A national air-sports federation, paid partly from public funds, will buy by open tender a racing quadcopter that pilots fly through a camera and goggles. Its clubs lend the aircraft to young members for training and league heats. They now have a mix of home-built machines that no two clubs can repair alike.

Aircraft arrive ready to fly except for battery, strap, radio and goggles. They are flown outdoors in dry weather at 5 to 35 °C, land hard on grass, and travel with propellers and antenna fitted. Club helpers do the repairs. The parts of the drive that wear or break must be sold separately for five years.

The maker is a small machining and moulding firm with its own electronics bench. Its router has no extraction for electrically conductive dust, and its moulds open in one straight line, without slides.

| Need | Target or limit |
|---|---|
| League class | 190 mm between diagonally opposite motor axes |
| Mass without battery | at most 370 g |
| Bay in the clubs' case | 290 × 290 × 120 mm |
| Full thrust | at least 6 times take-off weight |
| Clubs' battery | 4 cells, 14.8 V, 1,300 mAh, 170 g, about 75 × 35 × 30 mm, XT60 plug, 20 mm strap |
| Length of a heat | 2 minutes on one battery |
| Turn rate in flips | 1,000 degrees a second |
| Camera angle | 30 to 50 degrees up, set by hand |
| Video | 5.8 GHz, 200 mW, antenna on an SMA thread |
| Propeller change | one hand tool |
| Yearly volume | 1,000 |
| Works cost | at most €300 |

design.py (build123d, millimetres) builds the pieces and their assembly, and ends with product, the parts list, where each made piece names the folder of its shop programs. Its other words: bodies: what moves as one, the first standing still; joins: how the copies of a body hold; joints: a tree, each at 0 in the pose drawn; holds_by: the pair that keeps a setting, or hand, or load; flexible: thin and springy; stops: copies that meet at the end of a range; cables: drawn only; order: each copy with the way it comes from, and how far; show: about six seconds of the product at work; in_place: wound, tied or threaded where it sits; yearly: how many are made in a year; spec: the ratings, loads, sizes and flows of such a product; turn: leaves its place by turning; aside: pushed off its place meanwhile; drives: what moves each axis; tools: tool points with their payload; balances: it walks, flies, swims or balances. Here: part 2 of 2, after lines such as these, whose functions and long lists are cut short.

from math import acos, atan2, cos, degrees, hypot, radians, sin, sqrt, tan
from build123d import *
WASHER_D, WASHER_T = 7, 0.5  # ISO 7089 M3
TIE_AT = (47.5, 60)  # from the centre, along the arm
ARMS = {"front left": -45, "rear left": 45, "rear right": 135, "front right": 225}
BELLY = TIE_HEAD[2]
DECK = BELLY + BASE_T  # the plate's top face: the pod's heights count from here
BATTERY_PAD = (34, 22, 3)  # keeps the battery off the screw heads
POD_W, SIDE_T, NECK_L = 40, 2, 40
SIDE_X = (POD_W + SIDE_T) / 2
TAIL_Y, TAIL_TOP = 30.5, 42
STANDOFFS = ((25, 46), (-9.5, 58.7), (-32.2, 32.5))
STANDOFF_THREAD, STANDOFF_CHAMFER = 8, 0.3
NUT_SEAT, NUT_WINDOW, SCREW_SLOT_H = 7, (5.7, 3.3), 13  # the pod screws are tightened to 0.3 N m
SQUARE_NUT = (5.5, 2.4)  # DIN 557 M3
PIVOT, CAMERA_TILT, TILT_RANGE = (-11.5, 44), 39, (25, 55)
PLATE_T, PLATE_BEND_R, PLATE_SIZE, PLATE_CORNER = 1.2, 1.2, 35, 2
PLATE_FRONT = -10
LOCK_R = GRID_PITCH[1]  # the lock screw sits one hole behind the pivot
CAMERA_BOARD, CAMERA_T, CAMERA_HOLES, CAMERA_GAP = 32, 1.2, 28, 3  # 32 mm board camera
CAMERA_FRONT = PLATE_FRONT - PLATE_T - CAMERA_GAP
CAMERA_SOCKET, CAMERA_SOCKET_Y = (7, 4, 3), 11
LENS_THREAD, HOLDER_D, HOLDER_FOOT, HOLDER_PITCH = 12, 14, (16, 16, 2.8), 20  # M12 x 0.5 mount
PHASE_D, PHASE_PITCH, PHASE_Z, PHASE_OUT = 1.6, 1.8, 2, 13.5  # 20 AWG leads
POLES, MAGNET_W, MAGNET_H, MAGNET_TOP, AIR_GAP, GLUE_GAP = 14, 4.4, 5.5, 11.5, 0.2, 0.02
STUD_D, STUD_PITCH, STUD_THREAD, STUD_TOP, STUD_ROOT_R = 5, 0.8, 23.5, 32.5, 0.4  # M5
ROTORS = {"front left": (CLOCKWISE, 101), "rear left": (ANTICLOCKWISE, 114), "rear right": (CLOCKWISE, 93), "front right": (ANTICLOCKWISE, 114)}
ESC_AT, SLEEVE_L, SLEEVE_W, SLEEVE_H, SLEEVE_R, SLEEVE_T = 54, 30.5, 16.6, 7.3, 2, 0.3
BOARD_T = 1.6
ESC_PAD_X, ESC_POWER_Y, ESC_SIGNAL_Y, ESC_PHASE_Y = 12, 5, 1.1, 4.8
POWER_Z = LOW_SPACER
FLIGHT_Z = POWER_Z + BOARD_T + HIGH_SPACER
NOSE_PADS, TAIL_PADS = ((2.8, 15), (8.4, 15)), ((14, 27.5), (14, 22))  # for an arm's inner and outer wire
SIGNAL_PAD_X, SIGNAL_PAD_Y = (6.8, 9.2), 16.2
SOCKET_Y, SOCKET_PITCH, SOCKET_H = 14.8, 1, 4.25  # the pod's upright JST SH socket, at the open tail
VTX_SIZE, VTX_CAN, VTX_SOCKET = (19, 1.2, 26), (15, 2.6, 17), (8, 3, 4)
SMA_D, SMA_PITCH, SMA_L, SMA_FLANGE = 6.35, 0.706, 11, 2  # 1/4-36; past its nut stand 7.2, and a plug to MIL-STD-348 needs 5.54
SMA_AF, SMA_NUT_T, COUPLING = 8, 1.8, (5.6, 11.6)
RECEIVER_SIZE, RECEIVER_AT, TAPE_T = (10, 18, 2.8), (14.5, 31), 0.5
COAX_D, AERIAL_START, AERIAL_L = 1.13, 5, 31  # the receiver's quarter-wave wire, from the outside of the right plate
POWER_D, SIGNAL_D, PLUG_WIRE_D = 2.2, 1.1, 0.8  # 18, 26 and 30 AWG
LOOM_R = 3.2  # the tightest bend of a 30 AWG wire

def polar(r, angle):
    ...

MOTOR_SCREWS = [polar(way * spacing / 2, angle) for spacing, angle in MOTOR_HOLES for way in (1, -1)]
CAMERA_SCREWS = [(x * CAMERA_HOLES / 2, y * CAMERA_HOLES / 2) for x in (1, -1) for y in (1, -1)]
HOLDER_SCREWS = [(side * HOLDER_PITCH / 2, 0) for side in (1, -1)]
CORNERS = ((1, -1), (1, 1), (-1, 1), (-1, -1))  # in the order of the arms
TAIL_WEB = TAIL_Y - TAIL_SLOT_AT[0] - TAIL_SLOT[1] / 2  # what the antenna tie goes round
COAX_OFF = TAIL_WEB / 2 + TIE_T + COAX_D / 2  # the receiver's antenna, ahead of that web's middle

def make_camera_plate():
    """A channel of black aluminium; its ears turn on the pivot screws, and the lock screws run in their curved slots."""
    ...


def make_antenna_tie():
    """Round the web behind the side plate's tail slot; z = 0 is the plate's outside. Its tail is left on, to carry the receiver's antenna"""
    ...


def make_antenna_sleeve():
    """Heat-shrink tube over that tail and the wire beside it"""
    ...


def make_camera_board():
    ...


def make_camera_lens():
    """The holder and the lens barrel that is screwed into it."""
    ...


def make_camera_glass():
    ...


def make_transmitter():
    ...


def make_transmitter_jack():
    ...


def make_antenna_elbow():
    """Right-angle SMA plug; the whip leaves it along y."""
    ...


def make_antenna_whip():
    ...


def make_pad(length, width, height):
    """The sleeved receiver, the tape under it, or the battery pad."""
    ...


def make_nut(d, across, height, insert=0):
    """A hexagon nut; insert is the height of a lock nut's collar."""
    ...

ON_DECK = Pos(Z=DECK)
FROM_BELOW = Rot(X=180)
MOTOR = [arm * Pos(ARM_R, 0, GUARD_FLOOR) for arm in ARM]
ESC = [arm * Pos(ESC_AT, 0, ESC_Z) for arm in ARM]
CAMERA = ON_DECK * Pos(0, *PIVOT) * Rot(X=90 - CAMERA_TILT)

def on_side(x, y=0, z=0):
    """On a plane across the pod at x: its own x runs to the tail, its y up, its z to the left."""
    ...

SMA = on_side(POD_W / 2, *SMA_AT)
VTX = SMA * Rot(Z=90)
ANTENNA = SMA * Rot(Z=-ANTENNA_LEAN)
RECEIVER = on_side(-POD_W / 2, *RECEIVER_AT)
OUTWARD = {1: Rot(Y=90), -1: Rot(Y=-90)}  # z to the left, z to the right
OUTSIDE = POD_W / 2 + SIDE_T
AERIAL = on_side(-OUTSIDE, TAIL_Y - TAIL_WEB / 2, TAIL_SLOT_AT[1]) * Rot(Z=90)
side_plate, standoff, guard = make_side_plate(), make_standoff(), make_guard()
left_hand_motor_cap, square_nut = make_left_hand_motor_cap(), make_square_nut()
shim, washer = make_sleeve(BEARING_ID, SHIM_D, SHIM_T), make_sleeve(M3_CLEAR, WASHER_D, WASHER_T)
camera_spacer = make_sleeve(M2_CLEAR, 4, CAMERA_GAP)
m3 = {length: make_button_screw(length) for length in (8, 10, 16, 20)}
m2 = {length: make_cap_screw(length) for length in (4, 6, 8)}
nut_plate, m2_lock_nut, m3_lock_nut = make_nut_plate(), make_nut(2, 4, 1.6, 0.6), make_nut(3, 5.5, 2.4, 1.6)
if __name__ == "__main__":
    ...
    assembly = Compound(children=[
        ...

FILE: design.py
        *[on_side(-POD_W / 2, y, z) * standoff for y, z in STANDOFFS],  # Standoff
        *[Pos(side * OUTSIDE, y, DECK + z) * OUTWARD[side] * m3[8] for side in OUTWARD for y, z in STANDOFFS],  # Standoff screw
        *[Pos(side * SIDE_X, 0, BELLY) * FROM_BELOW * m3[16] for side in OUTWARD],  # Pod screw
        *[Pos(side * SIDE_X, 0, DECK + NUT_SEAT) * washer for side in OUTWARD],  # Pod washer
        *[Pos(side * SIDE_X, 0, DECK + NUT_SEAT + WASHER_T) * square_nut for side in OUTWARD],  # Pod nut
        CAMERA * make_camera_plate(),  # Camera plate-1
        CAMERA * make_camera_board(),  # Camera board-1
        CAMERA * make_camera_lens(),  # Camera lens-1
        CAMERA * make_camera_glass(),  # Camera glass-1
        *[CAMERA * Pos(x, y, CAMERA_FRONT) * camera_spacer for x, y in CAMERA_SCREWS],  # Camera spacer
        *[CAMERA * Pos(x, y, PLATE_FRONT) * m2[8] for x, y in CAMERA_SCREWS],  # Camera screw
        *[CAMERA * Pos(x, y, CAMERA_FRONT - CAMERA_T) * FROM_BELOW * m2_lock_nut for x, y in CAMERA_SCREWS],  # Camera nut
        *[CAMERA * Pos(x, y, CAMERA_FRONT - CAMERA_T) * FROM_BELOW * m2[4] for x, y in HOLDER_SCREWS],  # Holder screw
        *[CAMERA * Pos(side * OUTSIDE, 0, z) * OUTWARD[side] * m2[6] for side in OUTWARD for z in (0, -LOCK_R)],  # Tilt screw
        *[CAMERA * Pos(side * (POD_W / 2 - PLATE_T), 0, -LOCK_R / 2) * OUTWARD[-side] * nut_plate for side in OUTWARD],  # Nut plate
        VTX * make_transmitter(),  # Video transmitter-1
        VTX * make_transmitter_jack(),  # Transmitter jack-1
        SMA * Pos(Z=SIDE_T) * make_nut(SMA_D, SMA_AF, SMA_NUT_T),  # Jack nut-1
        ANTENNA * make_antenna_elbow(),  # Antenna elbow-1
        ANTENNA * make_antenna_whip(),  # Antenna whip-1
        RECEIVER * make_pad(*RECEIVER_SIZE[:2], TAPE_T),  # Receiver tape-1
        RECEIVER * Pos(Z=TAPE_T) * make_pad(*RECEIVER_SIZE),  # Receiver-1
        AERIAL * make_antenna_tie(),  # Antenna tie-1
        AERIAL * make_antenna_sleeve(),  # Antenna sleeve-1
    ])


def copies(name, count, first=1):
    return [f"{name}-{k}" for k in range(first, first + count)]


def share(name, count, k):
    """The copies that belong to arm k, which has count of them."""
    return copies(name, count, (k - 1) * count + 1)


def thread(male, d, pitch, start, end):
    return {"male": male, "d": d, "pitch": pitch, "from": start, "to": end}


def way(place, point, direction, body="frame"):
    """A point of a cable and its heading, both given in the coordinates of a place."""
    at = (place * Pos(*point)).position
    return [body, list(at), list(((place * Pos(Vector(point) + Vector(direction))).position - at).normalized())]


def cable(d, colour, *through):
    return {"d": d, "finish": f"{colour} plastic", "through": list(through)}


def arm_cables(k):
    """Power, signal and phases of one arm. The plus pad lies on the speed controller's -y side."""
    esc, motor, (sx, sy) = ESC[k], MOTOR[k], CORNERS[k]
    corner = lambda x, y, z, dx, dy, dz: way(ON_DECK, (sx * x, sy * y, z), (sx * dx, sy * dy, dz))
    on_pad = lambda x, y, d: way(esc, (x, y, BOARD_T + d / 2), (1, 0, 0))
    inner = sx * sy  # the controller's side that faces the aircraft's middle line
    colour = lambda side, lit: lit if side < 0 else "black"
    power_z, flight_top = POWER_Z + BOARD_T + POWER_D / 2, FLIGHT_Z + BOARD_T
    power_end = lambda side: on_pad(-ESC_PAD_X, side * ESC_POWER_Y, POWER_D)
    signal_end = lambda side: on_pad(-ESC_PAD_X, side * ESC_SIGNAL_Y, SIGNAL_D)
    if sy > 0:  # each wire leaves its pad lengthwise
        starts = [[corner(*pad, power_z, 1, 0, 0)] for pad in TAIL_PADS]
    else:
        starts = [[corner(*pad, power_z, 0, 1, 0), corner(x, y, power_z, 1, slope, 0)] for pad, (x, y, slope) in zip(NOSE_PADS, ((11, 25, 0.25), (16, 22.4, 0)))]
    arch = lambda x, y: (corner(x, SIGNAL_PAD_Y, flight_top, 0, 0, 1), corner(x + 2.8, 20, 16, 0.7, 0.8, 0), corner(x + 11, y, 10, 1, 0.6, -0.9))
    return [
        cable(POWER_D, colour(inner, "red"), *starts[0], power_end(inner)),
        cable(POWER_D, colour(-inner, "red"), *starts[1], power_end(-inner)),
        cable(SIGNAL_D, colour(inner, "white"), *arch(SIGNAL_PAD_X[0], 25.5), signal_end(inner)),
        cable(SIGNAL_D, colour(-inner, "white"), *arch(SIGNAL_PAD_X[1], 24.5), signal_end(-inner)),
        *[cable(PHASE_D, "black", on_pad(ESC_PAD_X, n * ESC_PHASE_Y, PHASE_D), on_pad(SLEEVE_L / 2, n * ESC_PHASE_Y, PHASE_D),
                way(motor, (-PHASE_OUT, n * PHASE_PITCH, PHASE_Z), (1, 0, 0))) for n in (-1, 0, 1)]]


def into_transmitter(pin):
    """The last quarter turn of a wire that rises into the transmitter's socket; pin 0 is the lowest of five."""
    r, mouth, y = LOOM_R + pin * SOCKET_PITCH, -SMA_FLANGE - VTX_SIZE[2], (VTX_SIZE[1] + VTX_SOCKET[1]) / 2
    x = (pin - 2) * SOCKET_PITCH
    return way(VTX, (x - r, y, mouth - r), (1, 0, 0)), way(VTX, (x, y, mouth), (0, 0, 1))


def pod_cables():
    """Camera to transmitter; the pod's loom from the flight controller to transmitter and receiver; the receiver's antenna.
    The loom's one plug frees the pod, and its loop pays out the 40 mm by which the pod is lifted."""
    camera_back = CAMERA_FRONT - CAMERA_T - CAMERA_SOCKET[2]
    at = lambda point, direction: way(ON_DECK, point, direction)
    loom = []
    for n, colour in ((-1, "red"), (0, "black"), (1, "yellow")):
        x = n * SOCKET_PITCH
        loom.append(cable(PLUG_WIRE_D, colour, way(CAMERA, (x, CAMERA_SOCKET_Y, camera_back), (0, 0, -1), "camera"),  # it hangs in a loop, the slack for the tilt
                          at((x, 13, 30), (0, 0, -1)), at((-7, 12.5, 23.5 - x), (-1, 0, 0)), *into_transmitter(n + 3)))
    for pin, colour in enumerate(("black", "red", "white", "yellow", "black", "red")):  # ground, 12 V; telemetry, serial data, ground, 5 V
        x = (pin - 2.5) * SOCKET_PITCH
        loop = [at((x, SOCKET_Y, FLIGHT_Z + BOARD_T + SOCKET_H), (0, 0, 1)), at((x, 10, 19.5), (0, -1, 0)), at((x, -3, 18.5), (0, -1, 0)),
                at((-6, -9 - x, 18), (-1, 0, 0)), at((-12 - x, -3, 18), (0, 1, 0))]
        if pin < 2:
            end = [at((-12 - x, 11.5, 18), (0, 1, 0)), at((-13 - x, 17.4, 24), (0, 0, 1)), *into_transmitter(pin)]
        else:
            end = [way(RECEIVER, (3.5 - pin, -RECEIVER_SIZE[1] / 2, TAPE_T + RECEIVER_SIZE[2] / 2), (0, 1, 0))]
        loom.append(cable(PLUG_WIRE_D, colour, *loop, *end))
    root, bend = SIDE_T + TAPE_T + RECEIVER_SIZE[2] - COAX_D / 2, 3.1 * COAX_D
    edge = TAIL_Y - TAIL_WEB / 2 - RECEIVER_AT[0] - RECEIVER_SIZE[0] / 2
    loom.append(cable(COAX_D, "grey", way(AERIAL, (0, edge, root), (0, -1, 0)), way(AERIAL, (0, COAX_OFF + bend, root), (0, -1, 0)),
                      way(AERIAL, (0, COAX_OFF, root - bend), (0, 0, -1)), way(AERIAL, (0, COAX_OFF, -AERIAL_START - AERIAL_L), (0, 0, -1))))
    return loom


def propeller_of(k):
    hand, nut = ("CW", "Black") if k % 2 else ("CCW", "Red")
    return f"Propeller {hand}-{(k + 1) // 2}", f"{nut} propeller nut-{(k + 1) // 2}"


def cap_of(k):
    return f"{'Left-hand motor' if k % 2 else 'Motor'} cap-{(k + 1) // 2}"


def magnets_of(k):
    return share("Magnet", POLES // 2, k) + share("South magnet", POLES // 2, k)


def motor_steps(k):
    """The bell is built aside and balanced with putty to ISO 21940 G 6.3, then lowered over the stator and clipped."""
    outer, inner, shims = share("Bearing outer ring", 2, k), share("Bearing inner ring", 2, k), share("Shim", 2, k)
    return [
        {"group": f"bell {k}", "steps": [
            {"put": [cap_of(k)]},
            {"put": [f"Motor shaft-{k}"], "from": DOWN, "travel": 15},
            {"put": [f"Rotor ring-{k}"], "from": DOWN, "travel": 20},
            {"put": share("Magnet", POLES // 2, k), "from": DOWN, "travel": 20},  # into every second gap of the cap's teeth
            {"put": share("South magnet", POLES // 2, k), "from": DOWN, "travel": 20},
            {"put": [shims[1]], "from": DOWN, "travel": 22}]},
        {"group": f"motor {k}", "steps": [
            {"put": [f"Motor base-{k}"]},
            {"put": [outer[0], inner[0]], "from": DOWN, "travel": 8},
            {"put": [outer[1], inner[1]], "from": UP, "travel": 8},
            {"put": [f"Stator stack-{k}", f"Stator windings-{k}"], "from": UP, "travel": 18},
            {"put": [f"@bell {k}"], "from": UP, "travel": 22},
            {"put": [shims[0]], "from": DOWN, "travel": 5},
            {"put": [f"Shaft clip-{k}"], "from": RIGHT, "travel": 20}]},
        {"put": [f"Guard-{k}"], "from": UP, "travel": 20},
        {"put": [f"@motor {k}"], "from": UP, "travel": 25},
        {"put": share("Motor washer", len(MOTOR_SCREWS), k), "from": DOWN, "travel": 5},
        {"put": share("Motor screw", len(MOTOR_SCREWS), k), "from": DOWN, "travel": 15},
        {"group": f"controller {k}", "steps": [
            {"put": [f"Speed controller-{k}"]},
            {"put": [f"Shrink sleeve-{k}"], "from": [*polar(1, list(ARMS.values())[k - 1]), 0], "travel": 35}]},
        {"put": [f"@controller {k}"], "from": UP, "travel": 20},
        {"put": share("Cable tie", len(TIE_AT), k), "in_place": "tied"}]


UP, DOWN, LEFT, RIGHT, FORWARD, AFT = [0, 0, 1], [0, 0, -1], [1, 0, 0], [-1, 0, 0], [0, -1, 0], [0, 1, 0]
AHEAD, BEHIND = list(Plane(CAMERA).z_dir), list(-Plane(CAMERA).z_dir)
FOUR = range(1, len(ARMS) + 1)
TORQUE_PER_AMP, THRUST = 0.00415, 9.5  # N m of a 2300 KV winding; N that such a motor gives at most
CARBON = "carbon-epoxy laminate"
LAMINATE = "phenolic laminate"
STATOR = "wound stator 2205, 12 slots, 2300 KV, 16.8 V 27 A, three leads"
BEARING = "ball bearing 693ZZ 3x8x4"
BOARD_CAMERA = "board camera 32 x 32, 700 TVL, 12 V 70 mA, with M12 lens 2.8 mm"
TRANSMITTER = "video transmitter 5.8 GHz 200 mW, 12 V 200 mA, SMA jack"
WHIP = "whip antenna 5.8 GHz with right-angle SMA plug"
TIE = "cable tie 2.5 x 100, nylon, 80 N"
MAGNET = "arc magnet N52H 4.4 x 5.5 x 1.7"
CAP = {"material": "aluminium 7075-T6", "finish": "red anodised"}
STUD = thread(True, STUD_D, STUD_PITCH, [0, 0, STUD_TOP], [0, 0, STUD_THREAD])

product = {
    "name": "RJX CAOS 190 FPV racing quadcopter",
    "yearly": 1000,
    "pieces": {
        "Base plate": {"folder": "base_plate", "material": CARBON, "finish": "#222326 plastic"},  # bought ready cut, with its fibres along and across the arms
        "Side plate": {"folder": "side_plate", "material": LAMINATE, "finish": "#2c2d30 plastic"},
        "Standoff": {"bought": "round standoff M3 x 40, outside 5.5, aluminium, tapped at both ends", "material": "aluminium 6061-T6", "finish": "aluminium", "grams": 2.3,
                     "threads": [thread(False, 3, 0.5, [0, 0, 0], [0, 0, STANDOFF_THREAD]), thread(False, 3, 0.5, [0, 0, POD_W], [0, 0, POD_W - STANDOFF_THREAD])]},
        "Camera plate": {"folder": "camera_plate", "material": "aluminium 5052-H32", "finish": "black anodised"},
        "Nut plate": {"folder": "nut_plate", "material": "mild steel S235", "finish": "blackened steel"},
        "Guard": {"folder": "guard", "material": "PA6", "finish": "#a6e84a plastic"},
        "Motor base": {"folder": "motor_base", "material": "aluminium 6061-T6", "finish": "black anodised"},
        "Motor cap": {"folder": "motor_cap", **CAP, "threads": [STUD]},
        "Left-hand motor cap": {"folder": "left_hand_motor_cap", **CAP, "threads": [{**STUD, "left": True}]},
        "Rotor ring": {"folder": "rotor_ring", "material": "mild steel S235", "finish": "blackened steel"},
        "Motor shaft": {"folder": "motor_shaft", "material": "stainless steel 420", "finish": "stainless steel"},
        "Propeller CW": {"folder": "propeller_cw", "material": "PC", "finish": "#b4fa5a plastic"},
        "Propeller CCW": {"folder": "propeller_ccw", "material": "PC", "finish": "#b4fa5a plastic"},
        "Power board": {"folder": "power_board", "material": "FR4", "finish": "black plastic"},
        "Flight controller": {"folder": "flight_controller", "material": "FR4", "finish": "black plastic"},
        "Speed controller": {"folder": "speed_controller", "material": "FR4", "finish": "black plastic"},
        "Stator stack": {"bought": STATOR, "material": "electrical steel M270-35A", "finish": "dark green paint", "grams": 5.5},
        "Stator windings": {"bought": STATOR, "material": "copper", "finish": "copper", "grams": 6},
        "Magnet": {"bought": f"{MAGNET}, north pole inside", "material": "neodymium", "finish": "nickel", "grams": 0.3},
        "South magnet": {"bought": f"{MAGNET}, south pole inside", "material": "neodymium", "finish": "nickel", "grams": 0.3},
        "Bearing outer ring": {"bought": BEARING, "material": "bearing steel 100Cr6", "finish": "steel", "grams": 0.6},
        "Bearing inner ring": {"bought": BEARING, "material": "bearing steel 100Cr6", "finish": "steel", "grams": 0.25},
        "Shim": {"bought": "shim ring 3 x 6 x 0.5, steel, DIN 988", "material": "steel", "finish": "steel", "grams": 0.08},
        "Shaft clip": {"bought": "DIN6799 2.3"},
        "Motor washer": {"bought": "ISO7089 M3", "finish": "blackened steel"},
        "Motor screw": {"bought": "ISO7380 M3x10 with thread lock", "finish": "blackened steel"},
        # The anodised lock nuts are aluminium ones in the sizes of the steel standard
        "Black propeller nut": {"bought": "ISO7040 M5 left-hand thread", "finish": "black anodised"},
        "Red propeller nut": {"bought": "ISO7040 M5", "finish": "red anodised"},
        "Shrink sleeve": {"bought": "heat-shrink tube 29 flat x 30, green", "material": "PVC", "finish": "#9cf014 plastic", "grams": 0.5, "flexible": True},
        "Cable tie": {"bought": TIE, "material": "pa66", "finish": "white plastic", "grams": 0.3, "flexible": True},
        "Lead tie": {"bought": TIE, "material": "pa66", "finish": "black plastic", "grams": 0.2, "flexible": True},
        "Antenna tie": {"bought": TIE, "material": "pa66", "finish": "black plastic", "grams": 0.2, "flexible": True},
        "Antenna sleeve": {"bought": "heat-shrink tube 4.8 x 31, black", "material": "polyolefin", "finish": "black plastic", "grams": 0.1, "flexible": True},
        "Battery pad": {"bought": "self-adhesive non-slip battery pad 34 x 22 x 3", "material": "rubber", "finish": "black rubber", "grams": 2.6},
        "Stack screw": {"bought": "ISO7380 M3x20", "finish": "blackened steel"},
        "Low spacer": {"bought": "round spacer M3 x 3, bore 3.2, outside 6, nylon", "material": "pa66", "finish": "white plastic", "grams": 0.07},
        "High spacer": {"bought": "round spacer M3 x 5, bore 3.2, outside 6, nylon", "material": "pa66", "finish": "#c81838 plastic", "grams": 0.12},
        "Stack nut": {"bought": "ISO10511 M3", "finish": "red anodised"},
        "Stack socket": {"bought": "low-profile socket strip 1x4, 2 mm pitch, 2.8 high, 2 A", "material": "pbt", "finish": "black plastic", "grams": 0.08},
        "Stack header": {"bought": "pin strip 1x4, 2 mm pitch, pins 2.6 long, 2 A", "material": "brass", "finish": "black plastic", "grams": 0.1},
        "Red battery lead": {"bought": "silicone wire 12 AWG, red, 50 long", "material": "copper", "finish": "#b01820 plastic", "grams": 2.3},
        "Black battery lead": {"bought": "silicone wire 12 AWG, black, 50 long", "material": "copper", "finish": "black plastic", "grams": 2.3},
        "Battery plug": {"bought": "battery plug XT60 male, 60 A, 120 A in bursts", "material": "pa66", "finish": "#fad800 plastic", "grams": 3.4},
        "Plug sheath": {"bought": "snap-on sheath for XT60H", "material": "pa66", "finish": "grey plastic", "grams": 0.5},
        "Standoff screw": {"bought": "ISO7380 M3x8 with thread lock", "finish": "blackened steel"},
        "Pod screw": {"bought": "ISO7380 M3x16 with low-strength thread lock", "finish": "blackened steel"},
        "Pod washer": {"bought": "ISO7089 M3", "finish": "zinc steel"},
        "Pod nut": {"bought": "square nut M3, 5.5 x 2.4, steel, DIN 557", "material": "steel", "finish": "zinc steel", "grams": 0.45,
                    "threads": [thread(False, 3, 0.5, [0, 0, 0], [0, 0, SQUARE_NUT[1]])]},
        "Camera board": {"bought": BOARD_CAMERA, "material": "FR4", "finish": "black plastic", "grams": 5},
        "Camera lens": {"bought": BOARD_CAMERA, "material": "ABS", "finish": "black plastic", "grams": 5,
                        "threads": [thread(False, 2, 0.4, [x, y, CAMERA_FRONT], [x, y, CAMERA_FRONT + HOLDER_FOOT[2]]) for x, y in HOLDER_SCREWS]},
        "Camera glass": {"bought": BOARD_CAMERA, "material": "glass", "finish": "clear", "grams": 0.2},
        "Camera spacer": {"bought": "round spacer M2 x 3, bore 2.2, outside 4, nylon", "material": "pa66", "finish": "black plastic", "grams": 0.03},
        "Camera screw": {"bought": "ISO4762 M2x8", "finish": "blackened steel"},
        "Camera nut": {"bought": "ISO10511 M2", "finish": "blackened steel"},
        "Holder screw": {"bought": BOARD_CAMERA, "material": "steel", "finish": "blackened steel", "grams": 0.2, "threads": [thread(True, 2, 0.4, [0, 0, 0], [0, 0, -4])]},
        "Tilt screw": {"bought": "ISO4762 M2x6 with nylon thread lock patch", "finish": "blackened steel"},
        "Video transmitter": {"bought": TRANSMITTER, "material": "FR4", "finish": "dark grey plastic", "grams": 5.5},
        "Transmitter jack": {"bought": TRANSMITTER, "material": "brass", "finish": "brass", "grams": 2, "threads": [thread(True, SMA_D, SMA_PITCH, [0, 0, SMA_L], [0, 0, 0])]},
        "Jack nut": {"bought": "SMA panel nut 1/4-36, set with thread lock", "material": "brass", "finish": "brass", "grams": 0.35, "threads": [thread(False, SMA_D, SMA_PITCH, [0, 0, 0], [0, 0, SMA_NUT_T])]},
        "Antenna elbow": {"bought": WHIP, "material": "brass", "finish": "brass", "grams": 5, "threads": [thread(False, SMA_D, SMA_PITCH, [0, 0, COUPLING[0]], [0, 0, SMA_L])]},
        "Antenna whip": {"bought": WHIP, "material": "PVC", "finish": "#dc1438 plastic", "grams": 2.5},
        "Receiver": {"bought": "micro receiver 2.4 GHz, serial with telemetry, wire antenna, 5 V 100 mA, sleeved, JST SH socket", "material": "FR4", "finish": "black plastic", "grams": 1.2},
        "Receiver tape": {"bought": "double-sided foam tape 10 x 18 x 0.5", "material": "foam", "finish": "black plastic", "grams": 0.05}},
    "bodies": {
        "frame": ["Base plate-1"],
        **{f"{name} rotor": [cap_of(k), f"Rotor ring-{k}", f"Motor shaft-{k}", f"Shaft clip-{k}", *magnets_of(k), *share("Shim", 2, k),
                             *share("Bearing inner ring", 2, k), *propeller_of(k)] for k, name in enumerate(ARMS, 1)},
        "camera": ["Camera plate-1", "Camera board-1", "Camera lens-1", "Camera glass-1", *copies("Camera spacer", 4), *copies("Camera screw", 4),
                   *copies("Camera nut", 4), *copies("Holder screw", 2)]},
    "joins": [
        *[[ring, f"Motor base-{k}", "glue"] for k in FOUR for ring in share("Bearing outer ring", 2, k)],  # retaining compound that lets go when warmed
        *[[f"Stator stack-{k}", f"Motor base-{k}", "glue"] for k in FOUR],
        *[[f"Motor shaft-{k}", cap_of(k), "press"] for k in FOUR],
        *[[f"Rotor ring-{k}", cap_of(k), "glue"] for k in FOUR],
        *[[piece, f"Rotor ring-{k}", "glue"] for k in FOUR for piece in magnets_of(k)],
        *[[f"Shaft clip-{k}", f"Motor shaft-{k}", "snap"] for k in FOUR],
        *[[f"Shrink sleeve-{k}", f"Speed controller-{k}", "crimp"] for k in FOUR],  # shrunk on with hot air, after the wires are soldered
        *[[tie, held, "tie"] for k in FOUR for tie in share("Cable tie", 2, k) for held in (f"Shrink sleeve-{k}", "Base plate-1")],
        *[[f"{colour} battery lead-1", end, "solder"] for colour in ("Red", "Black") for end in ("Power board-1", "Battery plug-1")],
        *[["Lead tie-1", held, "tie"] for held in ("Power board-1", "Red battery lead-1", "Black battery lead-1")],
        ["Stack socket-1", "Power board-1", "solder"], ["Stack header-1", "Flight controller-1", "solder"],
        ["Antenna tie-1", "Side plate-2", "tie"], ["Antenna sleeve-1", "Antenna tie-1", "crimp"],  # shrunk on
        ["Plug sheath-1", "Battery plug-1", "snap"], ["Battery pad-1", "Base plate-1", "glue"],
        ["Camera glass-1", "Camera lens-1", "glue"],  # the lens comes with its glass held in by a ring
        ["Receiver tape-1", "Side plate-2", "glue"], ["Receiver-1", "Receiver tape-1", "glue"]],
    "joints": [
        *[{"name": f"{name} rotor", "type": "hinge", "on": "frame", "moves": f"{name} rotor", "at": list(motor.position), "axis": [0, 0, hand]}
          for (name, (hand, _)), motor in zip(ROTORS.items(), MOTOR)],
        {"name": "camera tilt", "type": "hinge", "on": "frame", "moves": "camera", "at": list(CAMERA.position), "axis": RIGHT,
         "range": [angle - CAMERA_TILT for angle in TILT_RANGE], "holds_by": ["Camera plate-1", "Side plate-1"]}],
    "stops": [{"joint": "camera tilt", "at": angle - CAMERA_TILT, "between": ["Camera plate-1", "Tilt screw-2"]} for angle in TILT_RANGE],
    "drives": [{"joint": f"{name} rotor", "by": [f"Stator windings-{k}", f"Rotor ring-{k}"], "rated": round(20 * TORQUE_PER_AMP, 2), "peak": round(27 * TORQUE_PER_AMP, 2),
                "speed": 25000 * 6, "brake": False} for k, name in enumerate(ARMS, 1)],
    "tools": [{"on": "Battery pad-1", "at": [0, 0, BELLY - BATTERY_PAD[2]], "payload_kg": 0.17}],  # the battery, strapped against its pad
    "balances": True,
    # Rails
    #   battery  14.8 V (4 cells, 16.8 V full), about 6 A in a hover, 108 A for seconds: XT60, 12 AWG leads, power board.
    #            A 470 uF 35 V low-ESR capacitor and an SMBJ18A suppressor lie beside the battery's pads. As is usual on racers, the motors' path has no fuse.
    #   fused    1.5 A on the power board, ahead of both converters and of the header pin that reads the voltage
    #   5 V      step-down converter on the power board, 0.5 A, by the header: flight controller, buzzer and receiver.
    #            It and the USB socket each feed through a diode, so neither feeds the other. A TVS array guards the USB socket's lines.
    #   12 V     step-down converter and LC filter on the power board, 0.5 A, by header and loom: video transmitter, and through it the camera
    #   gates    on each speed controller, held to 12 V by a resistor and a Zener diode
    #   3.3 V    one regulator on the flight controller and one on each speed controller
    # Each motor: its own speed controller by three 20 AWG phases; that takes two 18 AWG wires from the power board,
    #   and signal and ground from a timer output of the flight controller. No brake or encoder: it senses the idle phase.
    #   It switches off within half a second when its rotor is blocked, and throttles back when it runs hot.
    # Gyroscope and accelerometer: on the flight controller. Receiver: 5 V, ground, serial data and telemetry by the pod's loom.
    # Low battery: the flight controller reads the voltage, sends it to the pilot's radio and sounds its buzzer; it has pads for an on-screen display and LEDs.
    # Stop: the flight software cuts all four outputs on the radio's arming switch or a lost signal; pulling the XT60 isolates.
    # The 30 AWG looms end in JST SH plugs; their wires are drawn to the sockets' mouths without the housings
    "cables": [wire for k in range(len(ARMS)) for wire in arm_cables(k)] + pod_cables(),
    "order": [
        {"put": ["Base plate-1"]},
        *[step for k in FOUR for step in motor_steps(k)],
        {"put": copies("Stack screw", 4), "from": DOWN, "travel": 25},
        {"put": copies("Low spacer", 4), "from": UP, "travel": 20},
        {"group": "pigtail", "steps": [
            {"put": ["Plug sheath-1"]},
            {"put": ["Red battery lead-1", "Black battery lead-1"], "from": FORWARD, "travel": 12},
            {"put": ["Battery plug-1"], "from": AFT, "travel": 12, "aside": {"Plug sheath-1": [0, -15, 0]}}]},  # the sheath waits on the leads while the cups are soldered
        {"group": "power", "steps": [
            {"put": ["Power board-1"]},
            {"put": ["Stack socket-1"], "from": UP, "travel": 5},
            {"put": ["@pigtail"], "from": UP, "travel": 10},
            {"put": ["Lead tie-1"], "in_place": "tied"}]},
        {"put": ["@power"], "from": UP, "travel": 20},  # the arms' wires are soldered now, while its pads lie open
        {"put": copies("High spacer", 4), "from": UP, "travel": 20},
        {"group": "flight", "steps": [
            {"put": ["Flight controller-1"]},
            {"put": ["Stack header-1"], "from": DOWN, "travel": 5}]},
        {"put": ["@flight"], "from": UP, "travel": 15},
        {"put": copies("Stack nut", 4), "from": UP, "travel": 10},
        {"group": "camera", "steps": [
            {"put": ["Camera plate-1"]},
            {"put": copies("Camera screw", 4), "from": AHEAD, "travel": 10},
            {"put": copies("Camera spacer", 4), "from": BEHIND, "travel": 10},
            {"put": ["Camera board-1", "Camera lens-1", "Camera glass-1", *copies("Holder screw", 2)], "from": BEHIND, "travel": 25},
            {"put": copies("Camera nut", 4), "from": BEHIND, "travel": 10}]},
        {"group": "right side", "steps": [
            {"put": ["Side plate-2"]},
            {"put": ["Receiver tape-1"], "from": LEFT, "travel": 10},
            {"put": ["Receiver-1"], "from": LEFT, "travel": 10},
            {"put": ["Antenna tie-1"], "in_place": "tied"},
            {"put": ["Antenna sleeve-1"], "from": RIGHT, "travel": 35}]},
        {"group": "pod", "steps": [
            {"put": ["Side plate-1"]},
            {"put": ["Video transmitter-1", "Transmitter jack-1"], "from": RIGHT, "travel": 15},
            {"put": ["Jack nut-1"], "from": LEFT, "travel": 10},
            {"put": ["@camera"], "from": RIGHT, "travel": 45},
            {"put": ["Nut plate-1"], "from": RIGHT, "travel": 4},
            {"put": copies("Tilt screw", 2), "from": LEFT, "travel": 10},
            {"put": ["@right side"], "from": RIGHT, "travel": 15},
            {"put": ["Nut plate-2"], "from": LEFT, "travel": 4},
            {"put": copies("Tilt screw", 2, 3), "from": RIGHT, "travel": 10},
            {"put": copies("Standoff", 3), "from": UP, "travel": 10},
            {"put": copies("Standoff screw", 3), "from": LEFT, "travel": 12},
            {"put": copies("Standoff screw", 3, 4), "from": RIGHT, "travel": 12}]},
        {"put": ["@pod"], "from": UP, "travel": 40},  # its loom is plugged in before it is lowered
        {"put": ["Pod washer-1"], "from": LEFT, "travel": 10},
        {"put": ["Pod nut-1"], "from": LEFT, "travel": 10},
        {"put": ["Pod washer-2"], "from": RIGHT, "travel": 10},
        {"put": ["Pod nut-2"], "from": RIGHT, "travel": 10},
        {"put": copies("Pod screw", 2), "from": DOWN, "travel": 20},
        {"put": ["Battery pad-1"], "from": DOWN, "travel": 5},
        {"put": copies("Propeller CW", 2) + ["Propeller CCW-2"], "from": UP, "travel": 18},
        {"put": ["Propeller CCW-1"], "turn": {"at": list(MOTOR[1].position), "axis": UP, "angle": 30}, "from": UP, "travel": 18},  # its blade swings in under the jack
        {"put": copies("Black propeller nut", 2) + copies("Red propeller nut", 2), "from": UP, "travel": 10},
        {"put": ["Antenna elbow-1", "Antenna whip-1"], "from": LEFT, "travel": 15}],
    "show": [
        {"move": {"camera tilt": TILT_RANGE[0] - CAMERA_TILT}, "seconds": 0.7},
        {"move": {"camera tilt": TILT_RANGE[1] - CAMERA_TILT}, "seconds": 1},
        {"move": {f"{name} rotor": 360 for name in ARMS}, "seconds": 1.5},
        {"move": {f"{name} rotor": 2520 for name in ARMS}, "seconds": 3, "steady": True}],
    "spec": {
        "grams": 335,
        "volts": 14.8,
        "loads": [{"on": cap_of(k), "newtons": THRUST, "way": UP} for k in FOUR]}}
